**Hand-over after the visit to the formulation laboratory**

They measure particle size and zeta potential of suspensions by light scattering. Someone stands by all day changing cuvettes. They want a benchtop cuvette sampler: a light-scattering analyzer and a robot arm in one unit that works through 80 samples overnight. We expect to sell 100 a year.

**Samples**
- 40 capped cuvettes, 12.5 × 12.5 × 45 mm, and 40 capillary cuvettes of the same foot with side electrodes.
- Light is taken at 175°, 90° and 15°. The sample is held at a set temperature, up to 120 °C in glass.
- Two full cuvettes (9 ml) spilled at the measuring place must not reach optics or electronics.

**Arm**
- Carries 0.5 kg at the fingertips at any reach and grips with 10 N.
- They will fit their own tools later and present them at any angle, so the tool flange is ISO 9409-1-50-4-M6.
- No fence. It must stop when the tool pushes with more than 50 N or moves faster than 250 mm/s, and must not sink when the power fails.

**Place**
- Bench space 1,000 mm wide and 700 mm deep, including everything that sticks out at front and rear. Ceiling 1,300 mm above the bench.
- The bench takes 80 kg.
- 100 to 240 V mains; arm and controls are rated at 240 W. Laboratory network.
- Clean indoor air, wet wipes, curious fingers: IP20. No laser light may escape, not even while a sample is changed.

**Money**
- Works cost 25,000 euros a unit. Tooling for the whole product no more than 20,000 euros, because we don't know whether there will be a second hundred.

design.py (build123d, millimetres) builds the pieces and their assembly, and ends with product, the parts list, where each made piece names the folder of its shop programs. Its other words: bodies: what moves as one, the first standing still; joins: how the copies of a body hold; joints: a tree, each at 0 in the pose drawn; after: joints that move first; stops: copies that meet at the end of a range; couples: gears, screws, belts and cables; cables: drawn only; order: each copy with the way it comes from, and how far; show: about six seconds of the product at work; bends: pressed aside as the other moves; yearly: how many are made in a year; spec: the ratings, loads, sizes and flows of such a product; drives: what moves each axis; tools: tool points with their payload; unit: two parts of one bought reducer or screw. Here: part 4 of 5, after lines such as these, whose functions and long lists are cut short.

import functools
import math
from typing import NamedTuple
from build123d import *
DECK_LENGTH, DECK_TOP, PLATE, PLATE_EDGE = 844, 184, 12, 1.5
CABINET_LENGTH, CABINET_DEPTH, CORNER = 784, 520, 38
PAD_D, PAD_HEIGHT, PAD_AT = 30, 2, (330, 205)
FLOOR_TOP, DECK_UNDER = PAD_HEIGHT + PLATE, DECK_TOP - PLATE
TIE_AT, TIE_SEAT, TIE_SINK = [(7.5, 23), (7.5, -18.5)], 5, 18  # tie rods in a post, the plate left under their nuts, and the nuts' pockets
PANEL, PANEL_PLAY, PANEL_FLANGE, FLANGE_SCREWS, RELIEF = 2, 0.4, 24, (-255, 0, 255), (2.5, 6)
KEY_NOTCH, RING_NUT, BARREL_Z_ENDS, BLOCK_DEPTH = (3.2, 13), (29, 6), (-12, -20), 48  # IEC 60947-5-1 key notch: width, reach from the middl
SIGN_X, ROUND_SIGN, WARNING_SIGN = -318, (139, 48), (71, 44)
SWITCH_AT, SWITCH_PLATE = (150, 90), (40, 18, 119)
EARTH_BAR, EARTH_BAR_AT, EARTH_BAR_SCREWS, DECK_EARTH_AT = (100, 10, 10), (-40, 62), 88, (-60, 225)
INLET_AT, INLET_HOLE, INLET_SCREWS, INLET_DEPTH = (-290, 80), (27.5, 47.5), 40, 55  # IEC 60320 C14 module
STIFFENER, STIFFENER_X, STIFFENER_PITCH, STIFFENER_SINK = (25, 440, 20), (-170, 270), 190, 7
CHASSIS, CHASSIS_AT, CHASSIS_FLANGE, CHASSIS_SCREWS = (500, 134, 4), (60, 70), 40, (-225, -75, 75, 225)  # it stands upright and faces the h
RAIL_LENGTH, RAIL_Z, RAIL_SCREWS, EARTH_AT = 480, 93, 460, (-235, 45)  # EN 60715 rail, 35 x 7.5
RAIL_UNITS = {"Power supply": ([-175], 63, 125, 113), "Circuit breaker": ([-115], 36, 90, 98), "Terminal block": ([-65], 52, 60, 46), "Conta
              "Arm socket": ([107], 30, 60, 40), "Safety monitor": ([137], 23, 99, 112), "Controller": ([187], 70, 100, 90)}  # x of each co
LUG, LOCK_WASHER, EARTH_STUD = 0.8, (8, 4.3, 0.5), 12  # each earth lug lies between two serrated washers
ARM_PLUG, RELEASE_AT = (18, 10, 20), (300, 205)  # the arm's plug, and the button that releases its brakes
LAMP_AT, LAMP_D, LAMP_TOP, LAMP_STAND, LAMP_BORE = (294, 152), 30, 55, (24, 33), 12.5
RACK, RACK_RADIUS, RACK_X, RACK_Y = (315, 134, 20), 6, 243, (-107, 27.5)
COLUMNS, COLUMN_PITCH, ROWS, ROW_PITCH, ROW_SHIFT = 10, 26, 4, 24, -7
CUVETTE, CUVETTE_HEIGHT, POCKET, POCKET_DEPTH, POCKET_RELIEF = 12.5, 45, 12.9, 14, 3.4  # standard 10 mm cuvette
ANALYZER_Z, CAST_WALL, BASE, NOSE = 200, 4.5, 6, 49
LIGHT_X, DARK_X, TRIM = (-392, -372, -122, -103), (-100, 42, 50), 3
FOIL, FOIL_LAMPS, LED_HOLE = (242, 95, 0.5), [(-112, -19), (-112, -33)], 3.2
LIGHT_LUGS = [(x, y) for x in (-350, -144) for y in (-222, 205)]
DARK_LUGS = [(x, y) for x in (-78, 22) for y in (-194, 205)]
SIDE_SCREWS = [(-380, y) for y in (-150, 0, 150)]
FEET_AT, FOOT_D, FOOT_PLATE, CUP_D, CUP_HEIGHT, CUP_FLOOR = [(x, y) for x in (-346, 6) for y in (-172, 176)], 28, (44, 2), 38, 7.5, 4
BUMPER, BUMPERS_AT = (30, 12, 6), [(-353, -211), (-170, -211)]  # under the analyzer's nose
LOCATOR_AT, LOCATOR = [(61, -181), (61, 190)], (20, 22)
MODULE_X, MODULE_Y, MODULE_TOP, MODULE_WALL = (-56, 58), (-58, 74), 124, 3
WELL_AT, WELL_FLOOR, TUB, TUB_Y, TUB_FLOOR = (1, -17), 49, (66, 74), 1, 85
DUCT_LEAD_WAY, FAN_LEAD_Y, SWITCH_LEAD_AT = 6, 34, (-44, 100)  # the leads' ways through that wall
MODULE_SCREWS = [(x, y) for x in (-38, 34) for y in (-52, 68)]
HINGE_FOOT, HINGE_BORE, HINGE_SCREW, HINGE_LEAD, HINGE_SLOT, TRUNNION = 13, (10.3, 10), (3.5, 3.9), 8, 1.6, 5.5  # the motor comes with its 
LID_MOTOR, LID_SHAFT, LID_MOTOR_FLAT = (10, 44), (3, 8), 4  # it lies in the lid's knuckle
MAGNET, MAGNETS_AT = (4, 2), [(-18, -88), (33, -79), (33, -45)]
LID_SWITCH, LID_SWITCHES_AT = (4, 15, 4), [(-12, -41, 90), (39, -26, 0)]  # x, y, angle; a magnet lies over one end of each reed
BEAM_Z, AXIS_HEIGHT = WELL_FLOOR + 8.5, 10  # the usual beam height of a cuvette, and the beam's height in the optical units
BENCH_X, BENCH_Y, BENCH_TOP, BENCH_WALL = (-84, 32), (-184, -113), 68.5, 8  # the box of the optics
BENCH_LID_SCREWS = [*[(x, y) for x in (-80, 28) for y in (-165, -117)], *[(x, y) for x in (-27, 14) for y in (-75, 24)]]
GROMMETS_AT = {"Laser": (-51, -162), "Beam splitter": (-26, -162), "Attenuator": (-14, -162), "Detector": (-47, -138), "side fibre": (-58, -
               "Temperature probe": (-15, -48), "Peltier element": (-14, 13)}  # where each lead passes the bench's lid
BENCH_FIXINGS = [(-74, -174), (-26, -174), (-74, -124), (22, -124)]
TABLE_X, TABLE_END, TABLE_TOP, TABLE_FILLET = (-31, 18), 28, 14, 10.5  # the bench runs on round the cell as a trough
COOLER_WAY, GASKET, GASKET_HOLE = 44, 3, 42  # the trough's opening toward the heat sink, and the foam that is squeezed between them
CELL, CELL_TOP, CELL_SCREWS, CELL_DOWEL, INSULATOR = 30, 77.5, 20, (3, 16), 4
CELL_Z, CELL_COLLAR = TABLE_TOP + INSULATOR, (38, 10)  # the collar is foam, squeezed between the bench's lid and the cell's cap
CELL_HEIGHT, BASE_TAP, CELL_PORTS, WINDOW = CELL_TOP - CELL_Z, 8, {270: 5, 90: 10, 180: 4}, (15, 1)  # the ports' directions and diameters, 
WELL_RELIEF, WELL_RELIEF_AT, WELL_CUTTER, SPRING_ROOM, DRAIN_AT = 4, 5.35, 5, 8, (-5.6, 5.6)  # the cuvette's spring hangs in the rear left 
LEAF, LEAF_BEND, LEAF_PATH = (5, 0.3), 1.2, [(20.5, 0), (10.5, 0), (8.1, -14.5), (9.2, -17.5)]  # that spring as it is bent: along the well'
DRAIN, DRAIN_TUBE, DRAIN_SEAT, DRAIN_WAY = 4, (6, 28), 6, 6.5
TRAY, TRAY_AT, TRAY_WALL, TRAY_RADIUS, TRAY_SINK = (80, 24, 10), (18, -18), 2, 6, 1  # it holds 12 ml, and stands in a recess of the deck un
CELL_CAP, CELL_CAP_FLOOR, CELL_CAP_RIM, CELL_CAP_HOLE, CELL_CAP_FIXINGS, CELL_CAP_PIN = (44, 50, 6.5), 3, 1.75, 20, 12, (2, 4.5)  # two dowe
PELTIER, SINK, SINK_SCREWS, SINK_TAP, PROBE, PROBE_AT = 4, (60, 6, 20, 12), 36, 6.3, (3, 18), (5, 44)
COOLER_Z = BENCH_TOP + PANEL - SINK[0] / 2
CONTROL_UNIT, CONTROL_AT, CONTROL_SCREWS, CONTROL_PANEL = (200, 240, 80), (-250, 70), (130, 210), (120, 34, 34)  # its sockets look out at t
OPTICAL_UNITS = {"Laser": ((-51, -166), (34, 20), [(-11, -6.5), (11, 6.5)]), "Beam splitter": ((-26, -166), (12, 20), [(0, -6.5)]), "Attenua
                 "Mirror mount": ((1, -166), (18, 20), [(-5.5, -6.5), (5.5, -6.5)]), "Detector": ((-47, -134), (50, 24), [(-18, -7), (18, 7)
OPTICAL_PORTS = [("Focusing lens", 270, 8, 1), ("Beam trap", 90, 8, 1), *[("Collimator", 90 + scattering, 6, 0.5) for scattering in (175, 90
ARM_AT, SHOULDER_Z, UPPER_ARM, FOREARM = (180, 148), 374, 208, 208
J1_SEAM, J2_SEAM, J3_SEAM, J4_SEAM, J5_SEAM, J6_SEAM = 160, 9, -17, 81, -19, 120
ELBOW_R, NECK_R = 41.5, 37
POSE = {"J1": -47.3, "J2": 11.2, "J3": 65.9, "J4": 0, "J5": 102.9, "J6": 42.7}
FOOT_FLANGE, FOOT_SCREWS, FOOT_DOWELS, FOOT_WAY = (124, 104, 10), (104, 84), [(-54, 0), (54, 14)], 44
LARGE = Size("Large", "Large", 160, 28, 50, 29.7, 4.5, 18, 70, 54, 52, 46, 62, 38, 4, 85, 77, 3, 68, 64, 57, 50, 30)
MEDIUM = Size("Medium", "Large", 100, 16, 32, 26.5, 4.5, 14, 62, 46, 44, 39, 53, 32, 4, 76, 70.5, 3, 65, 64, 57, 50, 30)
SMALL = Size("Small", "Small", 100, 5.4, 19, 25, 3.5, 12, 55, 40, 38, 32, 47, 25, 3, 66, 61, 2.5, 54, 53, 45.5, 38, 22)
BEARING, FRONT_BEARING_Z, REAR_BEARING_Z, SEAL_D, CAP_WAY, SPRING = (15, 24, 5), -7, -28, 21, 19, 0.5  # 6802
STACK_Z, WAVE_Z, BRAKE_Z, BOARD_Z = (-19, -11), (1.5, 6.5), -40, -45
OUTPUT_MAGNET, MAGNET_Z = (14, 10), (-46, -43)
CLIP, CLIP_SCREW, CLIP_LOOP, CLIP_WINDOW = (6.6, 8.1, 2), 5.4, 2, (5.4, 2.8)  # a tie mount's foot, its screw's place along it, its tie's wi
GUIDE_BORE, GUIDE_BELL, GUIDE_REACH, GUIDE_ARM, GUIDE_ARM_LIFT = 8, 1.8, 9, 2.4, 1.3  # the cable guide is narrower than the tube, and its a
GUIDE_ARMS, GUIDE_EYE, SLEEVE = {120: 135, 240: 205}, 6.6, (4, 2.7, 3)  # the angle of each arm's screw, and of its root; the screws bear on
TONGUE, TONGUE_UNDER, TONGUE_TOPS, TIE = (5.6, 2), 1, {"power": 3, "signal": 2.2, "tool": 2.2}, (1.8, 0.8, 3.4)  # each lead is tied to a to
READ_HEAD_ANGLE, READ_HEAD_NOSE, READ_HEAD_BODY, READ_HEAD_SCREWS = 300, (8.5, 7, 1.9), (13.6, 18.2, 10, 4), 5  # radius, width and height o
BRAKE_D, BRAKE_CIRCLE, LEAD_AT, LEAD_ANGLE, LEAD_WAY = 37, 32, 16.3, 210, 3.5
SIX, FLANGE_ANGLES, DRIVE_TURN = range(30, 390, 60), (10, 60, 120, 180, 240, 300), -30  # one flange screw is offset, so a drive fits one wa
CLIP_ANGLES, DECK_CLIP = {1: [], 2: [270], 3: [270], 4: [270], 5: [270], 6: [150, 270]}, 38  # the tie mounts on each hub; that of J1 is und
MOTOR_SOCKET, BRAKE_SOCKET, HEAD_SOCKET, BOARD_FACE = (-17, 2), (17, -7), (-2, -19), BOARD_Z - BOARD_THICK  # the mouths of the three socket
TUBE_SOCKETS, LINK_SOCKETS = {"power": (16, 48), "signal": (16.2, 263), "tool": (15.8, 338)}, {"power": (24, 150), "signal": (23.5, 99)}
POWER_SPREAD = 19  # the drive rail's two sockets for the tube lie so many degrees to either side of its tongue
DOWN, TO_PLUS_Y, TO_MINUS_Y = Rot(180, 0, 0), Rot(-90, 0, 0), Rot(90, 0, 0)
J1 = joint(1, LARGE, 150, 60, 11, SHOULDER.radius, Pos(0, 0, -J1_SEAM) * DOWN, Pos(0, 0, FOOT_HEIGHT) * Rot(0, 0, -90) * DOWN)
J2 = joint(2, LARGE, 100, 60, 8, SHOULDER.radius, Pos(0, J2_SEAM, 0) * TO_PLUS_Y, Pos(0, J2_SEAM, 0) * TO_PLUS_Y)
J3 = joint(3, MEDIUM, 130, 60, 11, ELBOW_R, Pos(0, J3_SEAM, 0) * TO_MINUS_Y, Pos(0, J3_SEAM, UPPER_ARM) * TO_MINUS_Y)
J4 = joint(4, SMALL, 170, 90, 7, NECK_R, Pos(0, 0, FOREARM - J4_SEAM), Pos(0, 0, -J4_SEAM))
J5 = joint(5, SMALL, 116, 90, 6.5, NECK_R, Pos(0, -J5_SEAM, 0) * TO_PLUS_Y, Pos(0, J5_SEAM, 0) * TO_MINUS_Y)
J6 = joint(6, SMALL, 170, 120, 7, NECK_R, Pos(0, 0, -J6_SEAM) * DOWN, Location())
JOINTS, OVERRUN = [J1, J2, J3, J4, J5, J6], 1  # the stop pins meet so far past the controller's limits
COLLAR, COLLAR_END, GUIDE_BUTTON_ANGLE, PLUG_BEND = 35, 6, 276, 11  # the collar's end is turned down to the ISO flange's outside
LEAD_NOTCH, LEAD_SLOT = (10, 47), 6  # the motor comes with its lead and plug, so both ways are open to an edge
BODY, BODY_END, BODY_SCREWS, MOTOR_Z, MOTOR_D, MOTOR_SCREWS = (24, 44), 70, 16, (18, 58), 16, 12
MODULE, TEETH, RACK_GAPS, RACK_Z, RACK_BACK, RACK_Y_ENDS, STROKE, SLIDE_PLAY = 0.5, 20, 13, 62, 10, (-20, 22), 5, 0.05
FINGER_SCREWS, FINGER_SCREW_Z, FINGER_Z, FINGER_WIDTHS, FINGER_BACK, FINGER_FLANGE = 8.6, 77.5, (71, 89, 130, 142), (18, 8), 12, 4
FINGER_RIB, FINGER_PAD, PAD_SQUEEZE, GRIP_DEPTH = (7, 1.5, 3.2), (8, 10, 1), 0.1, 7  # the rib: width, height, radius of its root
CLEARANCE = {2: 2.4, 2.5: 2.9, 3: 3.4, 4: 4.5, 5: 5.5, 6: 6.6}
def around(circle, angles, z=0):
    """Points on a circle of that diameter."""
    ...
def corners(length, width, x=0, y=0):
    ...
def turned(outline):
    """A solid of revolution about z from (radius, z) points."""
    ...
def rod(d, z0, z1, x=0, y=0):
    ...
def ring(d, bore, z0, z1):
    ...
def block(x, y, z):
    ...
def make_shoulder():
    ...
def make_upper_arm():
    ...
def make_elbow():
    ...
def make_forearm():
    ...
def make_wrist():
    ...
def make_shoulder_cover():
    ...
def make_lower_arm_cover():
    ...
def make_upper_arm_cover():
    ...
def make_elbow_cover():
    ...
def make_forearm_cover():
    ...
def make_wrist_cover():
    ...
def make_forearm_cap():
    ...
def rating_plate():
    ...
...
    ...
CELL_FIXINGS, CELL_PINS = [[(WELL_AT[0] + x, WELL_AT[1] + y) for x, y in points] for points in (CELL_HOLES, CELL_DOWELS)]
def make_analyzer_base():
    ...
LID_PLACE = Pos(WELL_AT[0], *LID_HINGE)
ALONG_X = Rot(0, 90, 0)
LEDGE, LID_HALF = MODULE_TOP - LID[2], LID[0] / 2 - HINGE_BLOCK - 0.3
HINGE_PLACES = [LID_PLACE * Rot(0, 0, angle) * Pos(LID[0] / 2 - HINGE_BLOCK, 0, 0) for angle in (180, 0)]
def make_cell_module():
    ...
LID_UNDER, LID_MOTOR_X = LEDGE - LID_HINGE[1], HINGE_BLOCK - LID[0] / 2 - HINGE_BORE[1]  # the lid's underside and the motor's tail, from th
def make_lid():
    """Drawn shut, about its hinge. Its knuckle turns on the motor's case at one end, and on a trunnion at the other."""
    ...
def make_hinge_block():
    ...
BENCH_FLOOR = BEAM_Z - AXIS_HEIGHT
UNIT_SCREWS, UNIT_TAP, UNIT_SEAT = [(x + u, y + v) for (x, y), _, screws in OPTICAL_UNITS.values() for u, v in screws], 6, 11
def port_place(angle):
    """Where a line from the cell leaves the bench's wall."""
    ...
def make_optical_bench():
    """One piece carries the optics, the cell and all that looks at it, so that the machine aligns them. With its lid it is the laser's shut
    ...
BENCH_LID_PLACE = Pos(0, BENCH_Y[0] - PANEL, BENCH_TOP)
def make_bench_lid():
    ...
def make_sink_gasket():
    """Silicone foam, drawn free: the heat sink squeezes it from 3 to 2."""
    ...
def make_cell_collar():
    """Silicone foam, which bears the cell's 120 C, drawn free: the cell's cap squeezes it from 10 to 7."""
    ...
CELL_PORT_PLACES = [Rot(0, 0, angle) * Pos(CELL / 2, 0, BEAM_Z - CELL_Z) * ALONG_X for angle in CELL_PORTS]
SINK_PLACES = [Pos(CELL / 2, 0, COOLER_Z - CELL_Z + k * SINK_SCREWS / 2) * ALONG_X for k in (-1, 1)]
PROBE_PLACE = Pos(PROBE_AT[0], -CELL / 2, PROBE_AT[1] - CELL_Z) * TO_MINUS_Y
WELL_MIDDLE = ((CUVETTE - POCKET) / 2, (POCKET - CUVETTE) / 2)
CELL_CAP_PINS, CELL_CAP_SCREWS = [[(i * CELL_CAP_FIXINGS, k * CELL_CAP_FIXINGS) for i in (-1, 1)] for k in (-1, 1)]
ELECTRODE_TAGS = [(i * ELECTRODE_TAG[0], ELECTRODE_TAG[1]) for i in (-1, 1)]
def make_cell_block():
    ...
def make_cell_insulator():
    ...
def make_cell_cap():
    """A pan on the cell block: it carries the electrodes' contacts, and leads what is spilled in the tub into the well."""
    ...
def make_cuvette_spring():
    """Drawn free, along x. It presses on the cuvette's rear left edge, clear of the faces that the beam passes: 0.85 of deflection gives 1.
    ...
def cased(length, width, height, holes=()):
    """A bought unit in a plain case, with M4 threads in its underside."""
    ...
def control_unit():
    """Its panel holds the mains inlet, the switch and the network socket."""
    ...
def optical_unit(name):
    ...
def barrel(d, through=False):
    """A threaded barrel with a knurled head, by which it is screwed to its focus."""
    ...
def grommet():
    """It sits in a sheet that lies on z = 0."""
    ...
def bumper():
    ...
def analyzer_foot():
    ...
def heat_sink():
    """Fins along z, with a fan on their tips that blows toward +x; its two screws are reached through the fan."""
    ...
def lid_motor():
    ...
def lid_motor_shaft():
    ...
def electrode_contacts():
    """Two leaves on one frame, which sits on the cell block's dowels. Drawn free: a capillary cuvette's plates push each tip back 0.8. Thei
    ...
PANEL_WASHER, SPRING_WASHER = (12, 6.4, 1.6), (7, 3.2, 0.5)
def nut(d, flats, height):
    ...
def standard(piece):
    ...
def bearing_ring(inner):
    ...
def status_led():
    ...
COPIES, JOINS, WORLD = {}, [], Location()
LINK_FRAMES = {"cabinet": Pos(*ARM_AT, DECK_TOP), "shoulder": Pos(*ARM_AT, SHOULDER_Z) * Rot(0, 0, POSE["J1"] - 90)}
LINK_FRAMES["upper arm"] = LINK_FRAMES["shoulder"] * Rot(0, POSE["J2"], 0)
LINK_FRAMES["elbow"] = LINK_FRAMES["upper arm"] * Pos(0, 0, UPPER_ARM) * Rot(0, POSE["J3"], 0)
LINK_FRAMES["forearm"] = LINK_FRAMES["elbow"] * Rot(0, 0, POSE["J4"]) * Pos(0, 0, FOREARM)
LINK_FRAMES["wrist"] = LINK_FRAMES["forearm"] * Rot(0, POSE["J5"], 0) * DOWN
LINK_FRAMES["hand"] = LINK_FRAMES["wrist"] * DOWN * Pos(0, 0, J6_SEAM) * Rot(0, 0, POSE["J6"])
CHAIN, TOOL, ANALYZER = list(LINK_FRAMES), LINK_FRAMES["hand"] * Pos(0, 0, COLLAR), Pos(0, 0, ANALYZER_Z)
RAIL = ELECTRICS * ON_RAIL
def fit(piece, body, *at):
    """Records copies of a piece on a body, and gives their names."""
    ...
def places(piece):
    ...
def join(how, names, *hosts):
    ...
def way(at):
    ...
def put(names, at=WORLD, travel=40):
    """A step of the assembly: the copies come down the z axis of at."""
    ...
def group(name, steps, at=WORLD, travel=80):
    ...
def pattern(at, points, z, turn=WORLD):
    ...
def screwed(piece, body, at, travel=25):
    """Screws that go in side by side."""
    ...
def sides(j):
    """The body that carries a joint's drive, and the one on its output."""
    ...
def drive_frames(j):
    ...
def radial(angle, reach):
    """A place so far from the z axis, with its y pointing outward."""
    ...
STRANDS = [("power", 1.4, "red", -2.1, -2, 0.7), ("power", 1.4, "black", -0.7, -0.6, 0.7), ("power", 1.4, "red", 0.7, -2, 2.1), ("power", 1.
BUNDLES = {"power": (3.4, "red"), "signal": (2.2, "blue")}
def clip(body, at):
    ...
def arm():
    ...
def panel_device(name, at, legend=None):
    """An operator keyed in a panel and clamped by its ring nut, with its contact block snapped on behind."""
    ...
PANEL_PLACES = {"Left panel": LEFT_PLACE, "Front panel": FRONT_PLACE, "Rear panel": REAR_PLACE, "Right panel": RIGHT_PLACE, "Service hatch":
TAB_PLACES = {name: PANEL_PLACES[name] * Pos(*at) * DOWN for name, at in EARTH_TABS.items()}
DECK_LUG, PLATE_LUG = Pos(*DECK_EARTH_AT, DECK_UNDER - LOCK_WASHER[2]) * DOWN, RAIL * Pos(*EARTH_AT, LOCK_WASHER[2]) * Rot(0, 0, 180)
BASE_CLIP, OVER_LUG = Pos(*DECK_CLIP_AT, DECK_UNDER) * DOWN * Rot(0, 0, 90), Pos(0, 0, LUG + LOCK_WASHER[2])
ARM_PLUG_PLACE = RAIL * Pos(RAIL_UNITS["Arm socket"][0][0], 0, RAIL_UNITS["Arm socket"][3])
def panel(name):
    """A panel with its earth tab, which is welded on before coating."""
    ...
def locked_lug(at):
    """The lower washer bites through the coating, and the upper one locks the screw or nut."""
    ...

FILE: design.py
def cabinet():
    floor, under, deck = fit("Bottom plate", "cabinet", Pos(0, 0, PAD_HEIGHT)), WORLD * DOWN, fit("Deck", "cabinet", Pos(0, 0, DECK_UNDER))
    steps = [{"put": floor}, put(join("glue", fit("Rubber foot", "cabinet", *pattern(WORLD, corners(2 * PAD_AT[0], 2 * PAD_AT[1]), PAD_HEIGHT)), *floor), under)]
    rail = fit("Mounting rail", "cabinet", RAIL)
    electrics = [{"put": fit("Electrical plate", "cabinet", ELECTRICS)}, put(join("press", fit("Earth stud", "cabinet", RAIL * Pos(*EARTH_AT, -CHASSIS[2])), "Electrical plate-1"), RAIL * DOWN),
                 put(rail, RAIL), screwed("Button screw M4x6", "cabinet", pattern(RAIL, RAIL_FIXINGS, 1)), put(fit("Earth bar", "cabinet", RAIL * Pos(*EARTH_BAR_AT)), RAIL),
                 screwed("Serrated washer", "cabinet", pattern(RAIL, BAR_FIXINGS, EARTH_BAR[2])), screwed("Screw M4x16", "cabinet", pattern(RAIL, BAR_FIXINGS, EARTH_BAR[2] + LOCK_WASHER[2])),
                 *locked_lug(PLATE_LUG), screwed("Earth nut", "cabinet", [PLATE_LUG * OVER_LUG])]
    for piece, (row, *_) in RAIL_UNITS.items():
        electrics.append(put(join("snap", fit(piece, "cabinet", *[RAIL * Pos(x, 0, 0) for x in row]), *rail), RAIL))
    steps += [*group("electrics", electrics), screwed("Screw M4x12", "cabinet", pattern(WORLD, CHASSIS_FIXINGS, FLOOR_TOP + CHASSIS[2])), put(fit("Corner post", "cabinet", *POST_PLACES))]
    signs = [FRONT_PLACE * Pos(SIGN_X, z - FLOOR_TOP, PANEL) for z in (ROUND_SIGN[0], WARNING_SIGN[0])]
    steps += group("front", [*panel("Front panel"), put(join("glue", fit("Goggles sign", "cabinet", signs[0]) + fit("Warning sign", "cabinet", signs[1]), "Front panel-1"), FRONT_PLACE),
                             *panel_device("Stop button", FRONT_PLACE * Pos(*BUTTONS[0]), "Stop legend"), *panel_device("Reset button", FRONT_PLACE * Pos(*BUTTONS[1]), "Reset legend")], travel=170)
    steps += group("rear", [*panel("Rear panel"), put(fit("Mains inlet", "cabinet", REAR_PLACE * Pos(*INLET, PANEL)), REAR_PLACE, 70),
                            screwed("Button screw M3x10", "cabinet", pattern(REAR_PLACE, INLET_FIXINGS, PANEL + 3)), screwed("Inlet nut", "cabinet", pattern(REAR_PLACE, INLET_FIXINGS, 0, DOWN)),
                            *[step for at in SOCKETS for step in panel_device("Network socket", REAR_PLACE * Pos(*at))],
                            put(join("press", fit("Clinch nut", "cabinet", *pattern(REAR_PLACE * Pos(*HATCH), HATCH_SCREWS, 0, DOWN)), "Rear panel-1"), REAR_PLACE * DOWN, 10)], travel=170)
    top = [{"put": deck}, put(fit("Stiffener", "cabinet", *[Pos(x, 0, DECK_UNDER - STIFFENER[2]) for x in STIFFENER_X]), under),
           screwed("Screw M6x20", "cabinet", pattern(WORLD, STIFFENER_SCREWS, DECK_UNDER - STIFFENER[2] + STIFFENER_SINK, DOWN)),
           *locked_lug(DECK_LUG), screwed("Earth screw", "cabinet", [DECK_LUG * OVER_LUG]), *clip("cabinet", BASE_CLIP),
           *[put(join("press", fit(f"Pin {d}x20", "cabinet", *pattern(WORLD, points, DECK_UNDER)), *deck)) for d, points in DECK_PINS.items()],
           put(fit("Brake release button", "cabinet", Pos(*RELEASE_AT, DECK_TOP))), put(fit("Foot cup", "cabinet", *pattern(WORLD, FEET_AT, DECK_TOP))), screwed("Countersunk screw M4x12", "cabinet", pattern(WORLD, FEET_AT, DECK_TOP + CUP_FLOOR)),
           put(fit("Locator post", "cabinet", *pattern(WORLD, LOCATOR_AT, DECK_TOP))), screwed("Button screw M6x30", "cabinet", pattern(WORLD, LOCATOR_AT, DECK_TOP + LOCATOR[1]), 40),
           put(fit("Lamp stand", "cabinet", Pos(*LAMP_AT, DECK_TOP))), put(fit("Status lamp", "cabinet", Pos(*LAMP_AT, DECK_TOP + LAMP_STAND[1])), travel=60)]
    return steps + [screwed("Screw M4x10", "cabinet", pattern(WORLD, PANEL_FIXINGS, FLOOR_TOP + PANEL), 180), *group("deck", top),
                    screwed("Tie rod", "cabinet", pattern(WORLD, TIES, PAD_HEIGHT + 1, DOWN), 190), screwed("Tie nut", "cabinet", pattern(WORLD, TIES, FLOOR_TOP - TIE_SEAT, DOWN)),
                    put(join("rests", fit("Drip tray", "cabinet", Pos(*TRAY_AT, DECK_TOP - TRAY_SINK)), *deck))]


def side_panels():
    """The arm is plugged in through the hatch, and the cabinet is shut."""
    hatch = PANEL_PLACES["Service hatch"]
    label = join("glue", fit("Switch plate", "cabinet", LEFT_PLACE * Pos(SWITCH[0], SWITCH_PLATE[2] - FLOOR_TOP, PANEL)), "Left panel-1")
    return [*group("left", [*panel("Left panel"), put(label, LEFT_PLACE), *panel_device("Main switch", LEFT_PLACE * Pos(*SWITCH))], LEFT_PLACE), *group("right", panel("Right panel"), RIGHT_PLACE),
            *[step for at in (LEFT_PLACE, RIGHT_PLACE) for step in (screwed("Panel washer", "cabinet", pattern(at, SIDE_FIXINGS, PANEL)), screwed("Button screw M6x12", "cabinet", pattern(at, SIDE_FIXINGS, PANEL + PANEL_WASHER[2])))],
            put(join("snap", fit("Arm plug", "cabinet", ARM_PLUG_PLACE), "Arm socket-1"), RAIL, 150),
            *group("hatch", panel("Service hatch"), hatch), screwed("Button screw M4x8", "cabinet", pattern(hatch, HATCH_SCREWS, PANEL))]


CELL_PLACE, COOLER = ANALYZER * Pos(*WELL_AT, CELL_Z), ANALYZER * Pos(WELL_AT[0] + CELL / 2, WELL_AT[1], COOLER_Z)
SWITCH_PLACES = [ANALYZER * Pos(x, y, LEDGE - MODULE_WALL) * Rot(0, 0, angle) * DOWN for x, y, angle in LID_SWITCHES_AT]
OPEN_LID = ANALYZER * LID_PLACE * Rot(-90, 0, 0)


def from_below(points, piece="Screw M4x12"):
    return screwed(piece, "cabinet", pattern(ANALYZER, points, 0, DOWN))


def optics():
    """The bench is built and aligned on its own."""
    bench = fit("Optical bench", "cabinet", ANALYZER)
    steps = [{"put": bench}, put(join("press", fit("Pin 3x16", "cabinet", *pattern(ANALYZER, CELL_PINS, BASE + 2)), *bench))]
    steps += [screwed(piece, "cabinet", [ANALYZER * port_place(angle)], 10) for piece, angle, *_ in OPTICAL_PORTS]
    steps += [put(fit(piece, "cabinet", ANALYZER * Pos(*at, BENCH_FLOOR))) for piece, (at, *_) in OPTICAL_UNITS.items()]
    return steps + [screwed("Screw M3x16", "cabinet", pattern(ANALYZER, UNIT_SCREWS, BENCH_FLOOR + UNIT_SEAT))]


def tempered_cell():
    """With its windows the well holds what is spilled, and lets it out by the drain alone."""
    cell, ports = fit("Cell block", "cabinet", CELL_PLACE), [CELL_PLACE * at for at in CELL_PORT_PLACES]
    return [{"put": cell}, put(join("glue", fit("Temperature probe", "cabinet", CELL_PLACE * PROBE_PLACE), *cell), PROBE_PLACE),
            *[put(join("glue", fit("Cell window", "cabinet", at), *cell), at) for at in ports], put(join("glue", fit("Drain tube", "cabinet", CELL_PLACE * Pos(*DRAIN_AT, DRAIN_SEAT)), *cell), DOWN),
            put(join("press", fit("Pin 2x10", "cabinet", *pattern(CELL_PLACE, CELL_CAP_PINS, CELL_HEIGHT - CELL_CAP_PIN[1])), *cell))]


def bench_lid():
    """Its grommets are slit, and go round leads that have their plugs on."""
    lid = fit("Bench lid", "cabinet", ANALYZER * BENCH_LID_PLACE)
    return [*group("bench lid", [{"put": lid}, put(fit("Grommet", "cabinet", *pattern(ANALYZER, GROMMETS_AT.values(), BENCH_TOP)))]),
            screwed("Button screw M3x10", "cabinet", pattern(ANALYZER, BENCH_LID_SCREWS, BENCH_TOP + PANEL))]


def cooler():
    """Two sprung screws clamp the Peltier element, in thermal paste, between the block and the heat sink, whose gasket shuts the bench's side."""
    seats, sink = [CELL_PLACE * at * Pos(0, 0, PELTIER + SINK[1]) for at in SINK_PLACES], fit("Heat sink", "cabinet", COOLER * Pos(PELTIER, 0, 0))
    gasket = join("glue", fit("Sink gasket", "cabinet", COOLER * Pos(PELTIER - GASKET, 0, 0) * ALONG_X), *sink)
    return [put(fit("Peltier element", "cabinet", COOLER), ALONG_X), *group("cooler", [{"put": sink}, put(gasket, ALONG_X * DOWN)], ALONG_X),
            screwed("Spring washer", "cabinet", seats, 30), screwed("Heat sink screw", "cabinet", [at * Pos(0, 0, SPRING_WASHER[2]) for at in seats], 45)]


def cell_cap():
    """The cap is bedded in sealant. One of its screws also holds the cuvette's spring."""
    top = CELL_PLACE * Pos(0, 0, CELL_HEIGHT)
    cap, floor = join("glue", fit("Cell cap", "cabinet", top), "Cell block-1"), top * Pos(0, 0, CELL_CAP_FLOOR)
    return [put(fit("Cell collar", "cabinet", ANALYZER * Pos(*WELL_AT, (BENCH_TOP + PANEL + CELL_TOP - CELL_COLLAR[1]) / 2))), put(cap), put(fit("Cuvette spring", "cabinet", floor * Rot(0, 0, 135))),
            screwed("Cell cap screw", "cabinet", [floor * Pos(*at, z) for at, z in zip(CELL_CAP_SCREWS, (LEAF[1], 0))]), put(join("glue", fit("Electrode contacts", "cabinet", ANALYZER * Pos(*WELL_AT)), *cap))]


def cell_module():
    under, module, lid = WORLD * DOWN, fit("Cell module", "cabinet", ANALYZER), fit("Lid", "lid", OPEN_LID)
    blocks = fit("Hinge block", "cabinet", *[ANALYZER * at for at in HINGE_PLACES])
    motor = join("glue", fit("Lid motor", "cabinet", ANALYZER * LID_PLACE), blocks[0]) + join("glue", fit("Lid motor shaft", "lid", OPEN_LID), *lid)
    hinged = [{"put": lid}, put(join("glue", fit("Lid magnet", "lid", *pattern(OPEN_LID, MAGNETS_AT, LID_UNDER + 0.2)), *lid), OPEN_LID * DOWN),
              put(motor, ALONG_X * DOWN, 60), put(blocks[:1], ALONG_X * DOWN), put(blocks[1:], ALONG_X)]
    return [{"put": module}, put(join("glue", fit("Lid switch", "cabinet", *SWITCH_PLACES), *module), under, 130),
            *group("lid", hinged), screwed("Hinge screw", "cabinet", [ANALYZER * at * Pos(*HINGE_SCREW, -HINGE_FOOT - MODULE_WALL) * DOWN for at in HINGE_PLACES])]


def analyzer():
    """All leads are plugged into the control unit before the covers go on."""
    under, light = WORLD * DOWN, fit("Light cover", "cabinet", ANALYZER)
    trims = join("glue", fit("Trim", "cabinet", *[ANALYZER * Pos(x, 0, 0) * Plane.YZ.location for x in (LIGHT_X[0] - TRIM, LIGHT_X[3])]), *light)
    feet = fit("Analyzer foot", "cabinet", *pattern(ANALYZER, FEET_AT, 0))
    for n, foot in enumerate(feet):
        join("rests", [foot], f"Foot cup-{n + 1}")
    return [{"put": fit("Analyzer base", "cabinet", ANALYZER)}, put(fit("Foot plate", "cabinet", *pattern(ANALYZER, FEET_AT, -FOOT_PLATE[1])), under), put(feet, under),
            put(join("glue", fit("Bumper", "cabinet", *pattern(ANALYZER, BUMPERS_AT, 0)), "Analyzer base-1"), under),
            *group("optics", optics()), from_below(BENCH_FIXINGS), put(fit("Cell insulator", "cabinet", ANALYZER * Pos(*WELL_AT, TABLE_TOP)), travel=70),
            *group("cell", tempered_cell(), travel=100), from_below(CELL_FIXINGS, "Screw M4x25"), *bench_lid(), *cooler(), *cell_cap(),
            put(fit("Analyzer control unit", "cabinet", ANALYZER * Pos(*CONTROL_AT, BASE))), from_below(corners(*CONTROL_SCREWS, *CONTROL_AT)),
            *group("cell module", cell_module(), travel=150), from_below(MODULE_SCREWS, "Tapping screw"),
            *group("light cover", [{"put": light}, put(join("glue", fit("Key foil", "cabinet", ANALYZER * FOIL_PLACE), *light), FOIL_PLACE),
                                   put(join("glue", fit("Status LED", "cabinet", *pattern(ANALYZER * FOIL_PLACE, FOIL_LAMPS, -CAST_WALL - 1)), *light), FOIL_PLACE * DOWN, 10),
                                   put(trims[:1], ALONG_X * DOWN), put(trims[1:], ALONG_X)], travel=150), from_below(LIGHT_LUGS),
            put(fit("Dark cover", "cabinet", ANALYZER), travel=230), from_below(DARK_LUGS),
            put(fit("Analyzer side plate", "cabinet", ANALYZER * SIDE_PLACE), SIDE_PLACE), screwed("Button screw M4x8", "cabinet", pattern(ANALYZER, SIDE_SCREWS, -PANEL, DOWN))]


POCKET_Z, EMPTY = DECK_TOP + RACK[2] - POCKET_DEPTH, POCKETS[-COLUMNS]
HELD = TOOL * Pos(0, 0, FINGER_Z[3] - GRIP_DEPTH + CUVETTE_HEIGHT) * DOWN


def samples():
    front, rear = [join("rests", fit("Cuvette rack", "cabinet", Pos(RACK_X, y, DECK_TOP)), "Deck-1") for y in RACK_Y]
    near, far = pattern(Pos(RACK_X, RACK_Y[0]), POCKETS, POCKET_Z), pattern(Pos(RACK_X, RACK_Y[1]), [p for p in POCKETS if p != EMPTY], POCKET_Z)
    cells = join("rests", fit("Capillary cuvette", "cabinet", *near), *front) + fit("Capillary plugs", "cabinet", *near) + fit("Capillary contacts", "cabinet", *near)
    return [put(front + rear), put(cells, travel=60), put(join("rests", fit("Cuvette", "cabinet", *far), *rear) + fit("Cuvette cap", "cabinet", *far), travel=60)]


MOTORS = {}
ORDER = cabinet() + group("analyzer", analyzer(), travel=40) + samples()
ORDER += group("arm", arm() + [put(fit("Cuvette", "hand", HELD) + fit("Cuvette cap", "hand", HELD), TOOL)], travel=120)
for side, row in ((-1, ARM_SCREWS[::2]), (1, ARM_SCREWS[1::2])):
    ORDER.append({"put": fit("Screw M6x20", "cabinet", *pattern(WORLD, row, DECK_TOP + FOOT_FLANGE[2])), "path": [[0, 0, 85], [0, side * CABINET_DEPTH, 0]]})
ORDER += side_panels()


# ================================================================ wiring
def run(body, at, *points):
    return [(body, (at * Pos(*p)).position) for p in points]


def cable(d, colour, *runs, bend=0):
    """A cable along straight runs, with each corner rounded to a little over three diameters, or to the radius bend."""
    path = [corner for part in runs for corner in part]
    ways = [(b - a).normalized() for (_, a), (_, b) in zip(path, path[1:])]
    through = [(*path[0], ways[0])]
    for (body, corner), before, after in zip(path[1:], ways, ways[1:]):
        reach = max(3.3 * d, bend) * math.tan(math.radians(before.get_angle(after)) / 2)
        through += [(body, corner - before * reach, before), (body, corner + after * reach, after)] if reach > 0.2 else [(body, corner, after)]
    through.append((*path[-1], ways[-1]))
    through = through[:1] + [after for before, after in zip(through, through[1:]) if (after[1] - before[1]).length > 0.2]
    return {"d": d, "finish": colour + " plastic", "through": [[body, [round(v, 2) for v in at], [round(v, 4) for v in heading]] for body, at, heading in through]}


def room(*points):
    return run("cabinet", WORLD, *points)


def in_link(body, x, *points):
    return run(body, LINK_FRAMES[body], *[(x, y, z) for y, z in points])


def into_tube(j, lead, d, side=0):
    """From a board's socket, over its tongue of the cable guide, to the mouth of the cable tube; side is the core's place on the tongue."""
    (reach, angle), level = TUBE_SOCKETS[lead], BOARD_FACE - TONGUE_TOPS[lead] - d / 2
    body, at = sides(j)[0], drive_frames(j)[0] * Rot(0, 0, angle)
    if lead != "power":
        return run(body, at, (reach, side, level), (-0.9, side - 2.4 * (lead == "signal"), level))
    plug, pin = Rot(0, 0, math.copysign(POWER_SPREAD, side)), math.copysign(1, side) * (1 if abs(side) > d else -1)
    return run(body, at * plug, (reach, pin, BOARD_FACE - 1), (reach - 2, pin, BOARD_FACE - 1)) + run(body, at, (GUIDE_REACH + 1.6, side, level), (1, side, level))


def through_joint(j, lead, d, side, x, lift):
    """From a board through the cable tube to the tie mount on the back of the hub; x is the core's place beside the link's middle."""
    at = drive_frames(j)[1] * Pos(0, 0, j.size.hub_back + CLIP[2] + lift) * radial(CLIP_ANGLES[j.number][0], 0)
    return into_tube(j, lead, d, side) + run(sides(j)[1], at, (-x, 0.7 - lift, 0), (-x, j.size.output_circle / 2 + 16, 0))


def within(first, second, lead, *between):
    """From one board's socket to the other's, inside a link."""
    body, (d, colour), (reach, angle) = sides(first)[0], BUNDLES[lead], LINK_SOCKETS[lead]
    ends = [run(body, drive_frames(j)[0], *around(2 * reach, [angle], BOARD_FACE - 1.8)) for j in (first, second)]
    return cable(d, colour, ends[0], in_link(body, reach * math.cos(math.radians(angle + DRIVE_TURN)), *between), ends[1])


def terminal(unit, x, end, out=140, copy=0):
    """A lead's way out of the face of a unit on the rail, at its top (-1) or bottom (1) end, to a level in front of all the units."""
    row, _, length, height = RAIL_UNITS[unit]
    return run("cabinet", RAIL * Pos(row[copy] + x, end * (length / 2 - 8)), (0, 0, 7.5 + height), (0, 0, out))


def jumper(d, colour, start, finish):
    return cable(d, colour, terminal(*start), terminal(*finish)[::-1])


def to_earth_bar(way_in, *runs):
    """An earth lead that goes into one of the bar's eight ways."""
    return cable(2.4, "green", *runs, run("cabinet", RAIL * Pos(*EARTH_BAR_AT), *[(10 * way_in - 35, 0, z) for z in (132 + 3 * way_in, EARTH_BAR[2])]))


def from_tab(name):
    return run("cabinet", TAB_PLACES[name], (0, 0.4, 9), (0, 0.4, 24))


def behind(at, x, y, reach=25):
    return run("cabinet", at, (x, y, 0), (x, y, -reach))


def in_analyzer(*points):
    return run("cabinet", ANALYZER, *points)


def to_control_unit(d, colour, *runs):
    """A lead that ends by running level into the control unit's right side."""
    last = runs[-1][-1][1]
    return cable(d, colour, *runs, room((CONTROL_AT[0] + CONTROL_UNIT[0] / 2, last.Y, last.Z)))


def fibre(*runs):
    return cable(2.4, "yellow", *runs)


def through_lid(name, z, x=0, y=0):
    """A point of a lead on the axis of its grommet in the bench's lid."""
    return GROMMETS_AT[name][0] + x, GROMMETS_AT[name][1] + y, z


PAIR, BLOCK_BACK = (("red", 1), ("black", -1)), PANEL - BLOCK_DEPTH
INLET_BACK, SWITCH_BACK = REAR_PLACE * Pos(*INLET, PANEL - INLET_DEPTH), LEFT_PLACE * Pos(*SWITCH, BLOCK_BACK)
HAND, CABLES = LINK_FRAMES["hand"], []
# the arm
for lead, d, colour, side, x, lift in STRANDS:
    under, core, rise = DECK_UNDER - CLIP[2] - lift, (lead, d, side, -x, lift), lift - 1.4
    CABLES += [cable(d, colour, into_tube(J1, lead, d, side), room((ARM_AT[0] + lift - 0.7, ARM_AT[1] + x, under), (105 + x, ARM_AT[1] + x, under), (105 + x, 238 - rise, 150 - rise)),
                     run("cabinet", ARM_PLUG_PLACE, (3 * x, rise, 122 - rise), (3 * x, rise, ARM_PLUG[2]))),
               cable(d, colour, through_joint(J2, *core), in_link("upper arm", -x, (42 + rise, 92 + rise), (-38 + rise, 120 + rise), (-39 - lift, 165)), through_joint(J3, *core)[::-1]),
               cable(d, colour, through_joint(J4, *core), in_link("forearm", -x, (-43 - lift, -42 + rise)), through_joint(J5, *core)[::-1])]
for lead in BUNDLES:
    CABLES += [within(J1, J2, lead, (-33, -100.5), (-43, -70), (-47.4, -40)), within(J3, J4, lead, (42.4, 45), (35, 71.5)), within(J5, J6, lead, (-35.9, -40), (-34, -64.6))]
for at, d, colour, side, y in ((PLUG_PLACE, 2, "black", 0, 0), *[(GUIDE_BUTTON_PLACE, 0.8, colour, 1.6 * k, 0.5 * k) for colour, k in PAIR]):
    CABLES.append(cable(d, colour, into_tube(J6, "tool", d, side), run("hand", HAND * at, (-PLUG_WAY_RISE - 0.25, y, 1 - NECK_R), (-PLUG_WAY_RISE - 0.25, y, -5))))
CABLES.append(cable(4, "black", run("hand", HAND * PLUG_PLACE, (0, -24, PLUG_BEND), (0, -36, PLUG_BEND)),
                    run("hand", TOOL, (LEAD_NOTCH[0], LEAD_NOTCH[1] + 3, -8), (*LEAD_NOTCH, 8), (*LEAD_NOTCH, MOTOR_LEAD_Z - 1), (0, 28, MOTOR_LEAD_Z), (0, MOTOR_D / 2, MOTOR_LEAD_Z))))
for j in JOINTS:
    carrier, front = sides(j)[0], drive_frames(j)[0]
    level = BOARD_Z + 1.3
    for colour, (x, y, _), pin in zip(("red", "white", "yellow"), around(1.4, (0, 120, 240)), (-3, -1, 1)):
        way_out = run(carrier, front * Rot(0, 0, LEAD_ANGLE), (LEAD_AT + x, y, STACK_Z[0] - 3), (LEAD_AT + x, y, level))
        CABLES.append(cable(1.1, colour, way_out, run(carrier, front, (MOTOR_SOCKET[0] + pin, MOTOR_SOCKET[1], level))))
    for y in (BRAKE_SOCKET[1] - 0.5, BRAKE_SOCKET[1] + 0.5):
        CABLES.append(cable(0.8, "blue", run(carrier, front, (BRAKE_SOCKET[0] - 4, y, BRAKE_Z), (BRAKE_SOCKET[0] - 4, y, level), (BRAKE_SOCKET[0], y, level))))
    way_out = run(carrier, front * READ_HEAD, *[(16, -READ_HEAD_BODY[2] / 2 - out, level) for out in (0, 3.3)])
    CABLES.append(cable(1.6, "grey", way_out, run(carrier, front, (*HEAD_SOCKET, level))))
# mains and earth
for colour, x in (("brown", -6), ("blue", 6)):
    CABLES += [cable(2.4, colour, behind(INLET_BACK, x, 8, 38 + x), behind(SWITCH_BACK, x, 14, 14)[::-1]),
               cable(2.4, colour, behind(SWITCH_BACK, x, -14, 40), terminal("Power supply", x - 15, 1, 140 + x)[::-1])]
CABLES += [cable(2.4, "green", behind(INLET_BACK, 0, -12, 20), run("cabinet", PLATE_LUG, (0, 12, 40), (0, 12, LUG))),
           to_earth_bar(0, terminal("Power supply", 5, 1, 132)), to_earth_bar(1, from_tab("Left panel"), room((-180, 209, 24))), to_earth_bar(2, from_tab("Front panel"), room((-230, 100, 20), (-170, 213, 20))),
           to_earth_bar(3, from_tab("Rear panel")), to_earth_bar(4, run("cabinet", DECK_LUG, (0, 12, LUG), (0, 12, 30))),
           to_earth_bar(6, from_tab("Service hatch"), room((300, 215, 25), (150, 224, 25))), to_earth_bar(7, from_tab("Right panel"), room((330, 227, 35)))]

# the 24 V rails and the safety circuit
CABLES += [jumper(3, "red", ("Power supply", 10, -1), ("Circuit breaker", -12, -1)), jumper(3, "blue", ("Power supply", -5, -1, 146), ("Terminal block", -18, -1, 146)),
           jumper(3, "red", ("Circuit breaker", -12, 1), ("Contactor", -14, 1)), jumper(3, "red", ("Contactor", -14, -1), ("Contactor", -14, -1, 140, 1)),
           jumper(3, "red", ("Contactor", -14, 1, 140, 1), ("Arm socket", -10, 1)), jumper(3, "blue", ("Terminal block", -18, 1, 146), ("Arm socket", -3, 1, 146)),
           jumper(2, "violet", ("Circuit breaker", -4, 1, 150), ("Safety relay", -7, 1, 150)), jumper(2, "violet", ("Safety relay", 0, 1), ("Arm socket", 4, 1)),
           jumper(2, "orange", ("Circuit breaker", 4, 1, 154), ("Arm socket", 11, 1, 154)), jumper(2, "red", ("Circuit breaker", 12, -1), ("Terminal block", -6, -1)),
           *[jumper(4, "grey", ("Terminal block", x, -1, out), (unit, u, -1, out)) for x, out, unit, u in ((4, 146, "Safety relay", -8), (12, 151, "Safety monitor", -7), (20, 156, "Controller", -25))],
           *[jumper(3, "grey", ("Safety relay", -3 + 4 * n, -1, 136), ("Contactor", 14, -1, 136, n)) for n in (0, 1)],
           jumper(3, "grey", ("Safety monitor", 0, -1, 136), ("Safety relay", 8, -1, 136)), jumper(3, "blue", ("Controller", -22, 1), ("Safety monitor", 6, 1)), jumper(3, "blue", ("Safety monitor", 7, -1), ("Arm socket", 0, -1)),
           *[cable(4, "grey", behind(FRONT_PLACE * Pos(*at, BLOCK_BACK + 0.5), 0, 0, 30), room((335, out + 74, at[1] + FLOOR_TOP)), terminal("Safety relay", x, 1, out)[::-1]) for at, x, out in zip(BUTTONS, (4, 9), (160, 165))],
           cable(4, "grey", room((*RELEASE_AT, DECK_TOP - 25), (*RELEASE_AT, 135), (260, 236, 135)), terminal("Safety relay", 4, -1, 162)[::-1]),
           *[cable(5, "blue", behind(REAR_PLACE * Pos(*at, BLOCK_BACK), 0, 0, 20), room((-175, 185, z), (-140, 243, z)), terminal("Controller", x, 1, 169)[::-1]) for at, x, z in zip(SOCKETS, (0, 18), (75, 130))],
           *[cable(1.6, colour, room((LAMP_AT[0] + 2 * k, LAMP_AT[1], DECK_UNDER), (LAMP_AT[0] + 2 * k, LAMP_AT[1], 145)), terminal("Controller", 28 + 2 * k, -1, 120)[::-1]) for colour, k in PAIR]]
# the analyzer
CONTROL_FRONT, NETWORK_OUT = CONTROL_AT[1] - CONTROL_UNIT[1] / 2, Pos(CONTROL_AT[0] + 30, CONTROL_AT[1] + CONTROL_UNIT[1] / 2 + CONTROL_PANEL[1] - 12, ANALYZER_Z + BASE + CONTROL_PANEL[2] / 2)
CABLES += [cable(5, "blue", run("cabinet", NETWORK_OUT, (0, 0, 0), (0, 85, 0)), run("cabinet", REAR_PLACE * Pos(*SOCKETS[1], PANEL), (0, 0, 38), (0, 0, -11))),
           *[cable(2.4, "black", in_analyzer(through_lid(unit, BEAM_Z + AXIS_HEIGHT), through_lid(unit, 80), (-120, GROMMETS_AT[unit][1] + 3 * n, 80), (-165 - 8 * n, -85, 70), (-165 - 8 * n, CONTROL_FRONT, 70)))
             for n, unit in enumerate(unit for unit in OPTICAL_UNITS if unit in GROMMETS_AT)],
           cable(0.9, "yellow", in_analyzer((-26, -156, BEAM_Z), (-26, -146, BEAM_Z))), cable(0.9, "yellow", run("cabinet", ANALYZER * port_place(265), (0, 0, 10), (0, 0, 19)), in_analyzer((-22, -140, BEAM_Z)), bend=8),
           *[fibre(run("cabinet", ANALYZER * port_place(angle), (0, 0, 10), (0, 0, 24)), in_analyzer(*way_round, through_lid(name, 84, y=30), through_lid(name, 84), through_lid(name, BEAM_Z + AXIS_HEIGHT)))
             for angle, name, way_round in ((180, "side fibre", [(-70, -17, BEAM_Z), (-70, -60, 66)]), (105, "forward fibre", [(-75, 51, BEAM_Z), (-75, -60, 66)]))],
           *[to_control_unit(1.1, colour, run("cabinet", ANALYZER * HINGE_PLACES[0], (HINGE_LEAD + x, 0, -LID_MOTOR[0] / 2), (HINGE_LEAD + x, 0, x - 53))) for colour, x in (("red", -1.2), ("black", 0), ("grey", 1.2))]]
for colour, k in PAIR:
    tag, (y, z), fan = [u + v for u, v in zip(WELL_AT, ELECTRODE_TAGS[k > 0])], SWITCH_LEAD_AT, PELTIER + SINK[2] + 1.3
    way_down = in_analyzer((-44 - k, y + k, z + k), (-44 - k, y + k, 80 - k))
    CABLES += [to_control_unit(1.2, colour, run("cabinet", COOLER, (2, CELL / 2, 8 * k), (2, CELL / 2 + 4.2, 8 * k), (-12, CELL / 2 + 4.2, 8 * k)),
                               in_analyzer(through_lid("Peltier element", COOLER_Z + 8 * k, y=0.6 * k), through_lid("Peltier element", 76, y=0.6 * k))),
               to_control_unit(1.2, colour, run("cabinet", COOLER, (fan, SINK[0] / 2, 2 * k), (fan, FAN_LEAD_Y - WELL_AT[1] + k, 2 * k), (fan, FAN_LEAD_Y - WELL_AT[1] + k, BASE + 2 - COOLER_Z))),
               to_control_unit(1.2, colour, run("cabinet", CELL_PLACE * PROBE_PLACE, (0.6 * k, 0, 2), (0.6 * k, 0, 16 + 0.6 * k)),
                               in_analyzer(*[through_lid("Temperature probe", level, y=-0.6 * k) for level in (PROBE_AT[1], 76)], (-40, y + 1 - 0.6 * k, 76))),
               to_control_unit(1.2, colour, in_analyzer((*tag, CELL_TOP - 0.5), (*tag, 72.3 - 0.65 * k))),
               to_control_unit(1, colour, run("cabinet", SWITCH_PLACES[0], (0, 6 * k, LID_SWITCH[2]), (0, 6 * k, 12 + k)), in_analyzer((-41 + k, -41, z + 4 - k), (-41 + k, -41, 80 + k))),
               to_control_unit(1, colour, run("cabinet", SWITCH_PLACES[1], (0, 6 * k, LID_SWITCH[2]), (0, 6 * k, LEDGE - MODULE_WALL - z - k)), in_analyzer((LID_SWITCHES_AT[1][0], y + k, z + k)), way_down),
               *[cable(1, colour, run("cabinet", ANALYZER * FOIL_PLACE, (x + 0.6 * k, y, -9), (x + 0.6 * k, y, -25)), in_analyzer((-300 + k, CONTROL_FRONT, 60 + y / 2))) for x, y in FOIL_LAMPS]]


# ================================================================ motion
def reach(x, y, z):
    """The axes' values that hold a cuvette upright and square with its foot at that point."""
    out, up = math.dist((x, y), ARM_AT), z + CUVETTE_HEIGHT - GRIP_DEPTH + FINGER_Z[3] + COLLAR + J6_SEAM - SHOULDER_Z
    turn, bend = math.degrees(math.atan2(x - ARM_AT[0], ARM_AT[1] - y)), 2 * math.degrees(math.acos(math.hypot(out, up) / (UPPER_ARM + FOREARM)))
    lean = math.degrees(math.atan2(out, up)) - bend / 2
    angles = {"J1": turn, "J2": lean, "J3": bend, "J4": 0, "J5": 180 - lean - bend, "J6": 90 + turn}
    return {name: round(angle - POSE[name], 2) for name, angle in angles.items()}


def axis(j):
    at = LINK_FRAMES[CHAIN[j.number]] * (DOWN if j is J5 else WORLD)
    return way(at * TO_PLUS_Y if j in (J2, J3, J5) else at)


MODULE_Z, RACK_OPENING = ANALYZER_Z + MODULE_TOP, 3  # over the racks each jaw opens only so far, since the neighbours may lean
POCKET_AT, JAW_TURN = (RACK_X + EMPTY[0], RACK_Y[1] + EMPTY[1]), math.degrees(STROKE / (MODULE * TEETH / 2))
WAY_IN = [u + v for u, v in zip(WELL_AT, WELL_MIDDLE)]  # the arm keeps to the middle of the well; once it lets go, the spring seats the cuvette
OVER_WELL, OVER_POCKET, AT_REST = reach(*WAY_IN, MODULE_Z + 4), reach(*POCKET_AT, 300), dict.fromkeys(POSE, 0)


def visit(at, floor, heights, opening=STROKE):
    """Down a straight line in short steps, let go, grip again, and back up."""
    way_down = [(reach(*at, floor + z), 0.15) for z in heights]
    return [*way_down, (reach(*at, floor + 0.3), 0.15), ({"gripper": JAW_TURN * opening / STROKE}, 0.3), ({"gripper": 0}, 0.3), *way_down[::-1]]


# The lid shuts for the measurement while the arm is at the rack, and opens before it returns.
SHOW = [*visit(WAY_IN, ANALYZER_Z + WELL_FLOOR, (32, 21, 10)), (OVER_WELL, 0.5), ({**reach(170, -90, MODULE_Z), "J4": 35, "J6": -140}, 1), ({**OVER_POCKET, "lid": 90}, 1),
        *visit(POCKET_AT, POCKET_Z, (65, 25, 13), RACK_OPENING), ({**OVER_POCKET, "lid": 0}, 1), (reach(110, -60, MODULE_Z + 2), 0.5), (OVER_WELL, 0.5), (AT_REST, 0.5)]


if __name__ == "__main__":
    def copies(piece, shape):
        return [at * shape for at in places(piece)]

    assembly = Compound(children=[
        *copies("Bottom plate", make_bottom_plate()),  # Bottom plate
        *copies("Deck", make_deck()),  # Deck
        *copies("Corner post", make_corner_post()),  # Corner post
        *copies("Front panel", make_front_panel()),  # Front panel
        *copies("Rear panel", make_rear_panel()),  # Rear panel
        *copies("Left panel", make_left_panel()),  # Left panel
        *copies("Right panel", make_right_panel()),  # Right panel
        *copies("Service hatch", make_service_hatch()),  # Service hatch
        *copies("Stiffener", make_stiffener()),  # Stiffener
        *copies("Electrical plate", make_electrical_plate()),  # Electrical plate
        *copies("Cuvette rack", make_cuvette_rack()),  # Cuvette rack
        *copies("Locator post", make_locator_post()),  # Locator post
        *copies("Foot cup", make_foot_cup()),  # Foot cup
        *copies("Lamp stand", make_lamp_stand()),  # Lamp stand
        *copies("Drip tray", make_drip_tray()),  # Drip tray
        *copies("Analyzer base", make_analyzer_base()),  # Analyzer base
        *copies("Light cover", make_light_cover()),  # Light cover
        *copies("Dark cover", make_dark_cover()),  # Dark cover
        *copies("Trim", make_trim()),  # Trim
        *copies("Key foil", make_key_foil()),  # Key foil
        *copies("Analyzer side plate", make_analyzer_side_plate()),  # Analyzer side plate
        *copies("Cell module", make_cell_module()),  # Cell module
        *copies("Lid", make_lid()),  # Lid
        *copies("Hinge block", make_hinge_block()),  # Hinge block
        *copies("Optical bench", make_optical_bench()),  # Optical bench
        *copies("Bench lid", make_bench_lid()),  # Bench lid
        *copies("Sink gasket", make_sink_gasket()),  # Sink gasket
        *copies("Cell block", make_cell_block()),  # Cell block
        *copies("Cell insulator", make_cell_insulator()),  # Cell insulator
        *copies("Cell collar", make_cell_collar()),  # Cell collar
        *copies("Cell cap", make_cell_cap()),  # Cell cap
        *copies("Cuvette spring", make_cuvette_spring()),  # Cuvette spring
        *copies("Arm foot", make_arm_foot()),  # Arm foot
        *copies("Shoulder", make_shoulder()),  # Shoulder
        *copies("Upper arm", make_upper_arm()),  # Upper arm
        *copies("Elbow", make_elbow()),  # Elbow
        *copies("Forearm", make_forearm()),  # Forearm
        *copies("Wrist", make_wrist()),  # Wrist
        *copies("Shoulder cover", make_shoulder_cover()),  # Shoulder cover
        *copies("Lower arm cover", make_lower_arm_cover()),  # Lower arm cover
        *copies("Upper arm cover", make_upper_arm_cover()),  # Upper arm cover
        *copies("Elbow cover", make_elbow_cover()),  # Elbow cover
        *copies("Forearm cover", make_forearm_cover()),  # Forearm cover
        *copies("Forearm cap", make_forearm_cap()),  # Forearm cap
        *copies("Wrist cover", make_wrist_cover()),  # Wrist cover
        *copies("Large housing", make_large_housing()),  # Large housing
        *copies("Medium housing", make_medium_housing()),  # Medium housing
        *copies("Small housing", make_small_housing()),  # Small housing
        *copies("Large end cap", make_large_end_cap()),  # Large end cap
        *copies("Small end cap", make_small_end_cap()),  # Small end cap
        *copies("Rotor shaft", make_rotor_shaft()),  # Rotor shaft
        *copies("Large cable tube", make_large_cable_tube()),  # Large cable tube
        *copies("Medium cable tube", make_medium_cable_tube()),  # Medium cable tube
        *copies("Small cable tube", make_small_cable_tube()),  # Small cable tube
        *copies("Driver board", make_driver_board()),  # Driver board
        *copies("Cable guide", make_cable_guide()),  # Cable guide
        *copies("Tool collar", make_tool_collar()),  # Tool collar
        *copies("Tool plate", make_tool_plate()),  # Tool plate
        *copies("Gripper body", make_gripper_body()),  # Gripper body
        *copies("Guide cover", make_guide_cover()),  # Guide cover
        *copies("Jaw", make_jaw()),  # Jaw
        *copies("Pinion", make_pinion()),  # Pinion
        *copies("Finger", make_finger()),  # Finger
        *copies("Finger pad", make_finger_pad()),  # Finger pad
        *copies("Shroud", make_shroud()),  # Shroud
        *copies("Large circular spline", circular_spline(LARGE)),  # Large circular spline
        *copies("Large bearing ring", outer_ring(LARGE)),  # Large bearing ring
        *copies("Large output ring", inner_ring(LARGE)),  # Large output ring
        *copies("Large flexspline", flexspline(LARGE)),  # Large flexspline
        *copies("Large wave generator", wave_generator(LARGE)),  # Large wave generator
        *copies("Large stator", stator(LARGE)),  # Large stator
        *copies("Large rotor", rotor(LARGE)),  # Large rotor
        *copies("Medium circular spline", circular_spline(MEDIUM)),  # Medium circular spline
        *copies("Medium bearing ring", outer_ring(MEDIUM)),  # Medium bearing ring
        *copies("Medium output ring", inner_ring(MEDIUM)),  # Medium output ring
        *copies("Medium flexspline", flexspline(MEDIUM)),  # Medium flexspline
        *copies("Medium wave generator", wave_generator(MEDIUM)),  # Medium wave generator
        *copies("Small circular spline", circular_spline(SMALL)),  # Small circular spline
        *copies("Small bearing ring", outer_ring(SMALL)),  # Small bearing ring
        *copies("Small output ring", inner_ring(SMALL)),  # Small output ring
        *copies("Small flexspline", flexspline(SMALL)),  # Small flexspline
        *copies("Small wave generator", wave_generator(SMALL)),  # Small wave generator
        *copies("Small stator", stator(SMALL)),  # Small stator
        *copies("Small rotor", rotor(SMALL)),  # Small rotor
        *copies("Bearing outer ring", bearing_ring(False)),  # Bearing outer ring
        *copies("Bearing inner ring", bearing_ring(True)),  # Bearing inner ring
        *copies("Shaft seal", shaft_seal()),  # Shaft seal
        *copies("Tube seal", tube_seal()),  # Tube seal
        *copies("Read head", read_head()),  # Read head
        *copies("Spacer sleeve", ring(*SLEEVE[:2], 0, SLEEVE[2])),  # Spacer sleeve
        *copies("Cable tie", cable_tie()),  # Cable tie
        *copies("Cable clip", cable_clip()),  # Cable clip
        *copies("Guide button", guide_button()),  # Guide button
        *copies("Rating plate", rating_plate()),  # Rating plate
        *copies("Lid motor", lid_motor()),  # Lid motor
        *copies("Lid motor shaft", lid_motor_shaft()),  # Lid motor shaft
        *copies("Electrode contacts", electrode_contacts()),  # Electrode contacts
        *copies("Lid switch", cased(*LID_SWITCH)),  # Lid switch
        *copies("Lid magnet", rod(MAGNET[0], 0, MAGNET[1])),  # Lid magnet
        *copies("Earth bar", earth_bar()),  # Earth bar
        *copies("Earth stud", rod(4, 0, EARTH_STUD)),  # Earth stud
        *copies("Earth nut", nut(4, 7, 3.2)),  # Earth nut
        *copies("Serrated washer", ring(*LOCK_WASHER[:2], 0, LOCK_WASHER[2])),  # Serrated washer
        *copies("Inlet nut", nut(3, 5.5, 4)),  # Inlet nut
        *copies("Clinch nut", clinch_nut()),  # Clinch nut
        *copies("Ring nut", ring(RING_NUT[0], 22, 0, RING_NUT[1])),  # Ring nut
        *copies("Panel washer", ring(*PANEL_WASHER[:2], 0, PANEL_WASHER[2])),  # Panel washer
        *copies("Spring washer", ring(*SPRING_WASHER[:2], 0, SPRING_WASHER[2])),  # Spring washer
        *copies("Wave spring", ring(BEARING[1] - 0.4, CAP_WAY, REAR_BEARING_Z - SPRING, REAR_BEARING_Z)),  # Wave spring
        *copies("Brake", brake_body()),  # Brake
        *copies("Brake disc", brake_disc()),  # Brake disc
        *copies("Code disc", code_disc()),  # Code disc
        *copies("Output encoder ring", ring(*OUTPUT_MAGNET, *MAGNET_Z)),  # Output encoder ring
        *copies("Tie nut", nut(6, 10, 5.2)),  # Tie nut
        *copies("Standoff", standoff()),  # Standoff
        *copies("Gearmotor", gearmotor()),  # Gearmotor
        *copies("Gearmotor shaft", gearmotor_shaft()),  # Gearmotor shaft
        *copies("Tool socket", tool_socket()),  # Tool socket
        *copies("Tool plug", tool_plug()),  # Tool plug
        *copies("Stop button", operator(STOP_HEAD)),  # Stop button
        *copies("Reset button", operator(RESET_HEAD)),  # Reset button
        *copies("Main switch", main_switch()),  # Main switch
        *copies("Network socket", network_socket()),  # Network socket
        *copies("Stop button block", contact_block()),  # Stop button block
        *copies("Reset button block", contact_block()),  # Reset button block
        *copies("Main switch block", contact_block()),  # Main switch block
        *copies("Network socket block", contact_block()),  # Network socket block
        *copies("Stop legend", legend()),  # Stop legend
        *copies("Reset legend", legend()),  # Reset legend
        *copies("Brake release button", release_button()),  # Brake release button
        *copies("Goggles sign", rod(ROUND_SIGN[1], 0, 0.2)),  # Goggles sign
        *copies("Warning sign", warning_sign()),  # Warning sign
        *copies("Switch plate", cased(*SWITCH_PLATE[:2], 0.5)),  # Switch plate
        *copies("Mains inlet", mains_inlet()),  # Mains inlet
        *copies("Mounting rail", din_rail()),  # Mounting rail
        *copies("Earth lug", earth_lug()),  # Earth lug
        *copies("Earth tab", earth_tab()),  # Earth tab
        *copies("Winding sleeve", ring(LEAD_WAY - 0.05, 2.7, 0, 7)),  # Winding sleeve
        *copies("Power supply", rail_unit("Power supply")),  # Power supply
        *copies("Terminal block", rail_unit("Terminal block")),  # Terminal block
        *copies("Circuit breaker", rail_unit("Circuit breaker")),  # Circuit breaker
        *copies("Contactor", rail_unit("Contactor")),  # Contactor
        *copies("Safety relay", rail_unit("Safety relay")),  # Safety relay
        *copies("Safety monitor", rail_unit("Safety monitor")),  # Safety monitor
        *copies("Arm socket", rail_unit("Arm socket")),  # Arm socket
        *copies("Arm plug", arm_plug()),  # Arm plug
        *copies("Controller", rail_unit("Controller")),  # Controller
        *copies("Status lamp", status_lamp()),  # Status lamp
        *copies("Rubber foot", turned([(0, 0), (PAD_D / 2, 0), (0.42 * PAD_D, -PAD_HEIGHT), (0, -PAD_HEIGHT)])),  # Rubber foot
        *copies("Analyzer foot", analyzer_foot()),  # Analyzer foot
        *copies("Bumper", bumper()),  # Bumper
        *copies("Foot plate", ring(FOOT_PLATE[0], CLEARANCE[6], 0, FOOT_PLATE[1])),  # Foot plate
        *copies("Analyzer control unit", control_unit()),  # Analyzer control unit
        *copies("Laser", optical_unit("Laser")),  # Laser
        *copies("Beam splitter", optical_unit("Beam splitter")),  # Beam splitter
        *copies("Attenuator", optical_unit("Attenuator")),  # Attenuator
        *copies("Mirror mount", optical_unit("Mirror mount")),  # Mirror mount
        *copies("Detector", optical_unit("Detector")),  # Detector
        *copies("Focusing lens", barrel(8, through=True)),  # Focusing lens
        *copies("Beam trap", barrel(8)),  # Beam trap
        *copies("Collimator", barrel(6)),  # Collimator
        *copies("Cell window", rod(WINDOW[0], 0, WINDOW[1])),  # Cell window
        *copies("Drain tube", ring(DRAIN_TUBE[0], DRAIN, -DRAIN_TUBE[1], 0)),  # Drain tube
        *copies("Grommet", grommet()),  # Grommet
        *copies("Peltier element", block((0, PELTIER), (-CELL / 2, CELL / 2), (-CELL / 2, CELL / 2))),  # Peltier element
        *copies("Temperature probe", rod(PROBE[0], -PROBE[1], 2)),  # Temperature probe
        *copies("Heat sink", heat_sink()),  # Heat sink
        *copies("Status LED", status_led()),  # Status LED
        *copies("Cuvette", cuvette()),  # Cuvette
        *copies("Cuvette cap", cuvette_cap()),  # Cuvette cap
        *copies("Capillary cuvette", capillary_cuvette()),  # Capillary cuvette
        *copies("Capillary plugs", capillary_plugs()),  # Capillary plugs
        *copies("Capillary contacts", capillary_contacts()),  # Capillary contacts
        *copies("Screw M2x5", standard("Screw M2x5")),  # Screw M2x5
        *copies("Screw M2x12", standard("Screw M2x12")),  # Screw M2x12
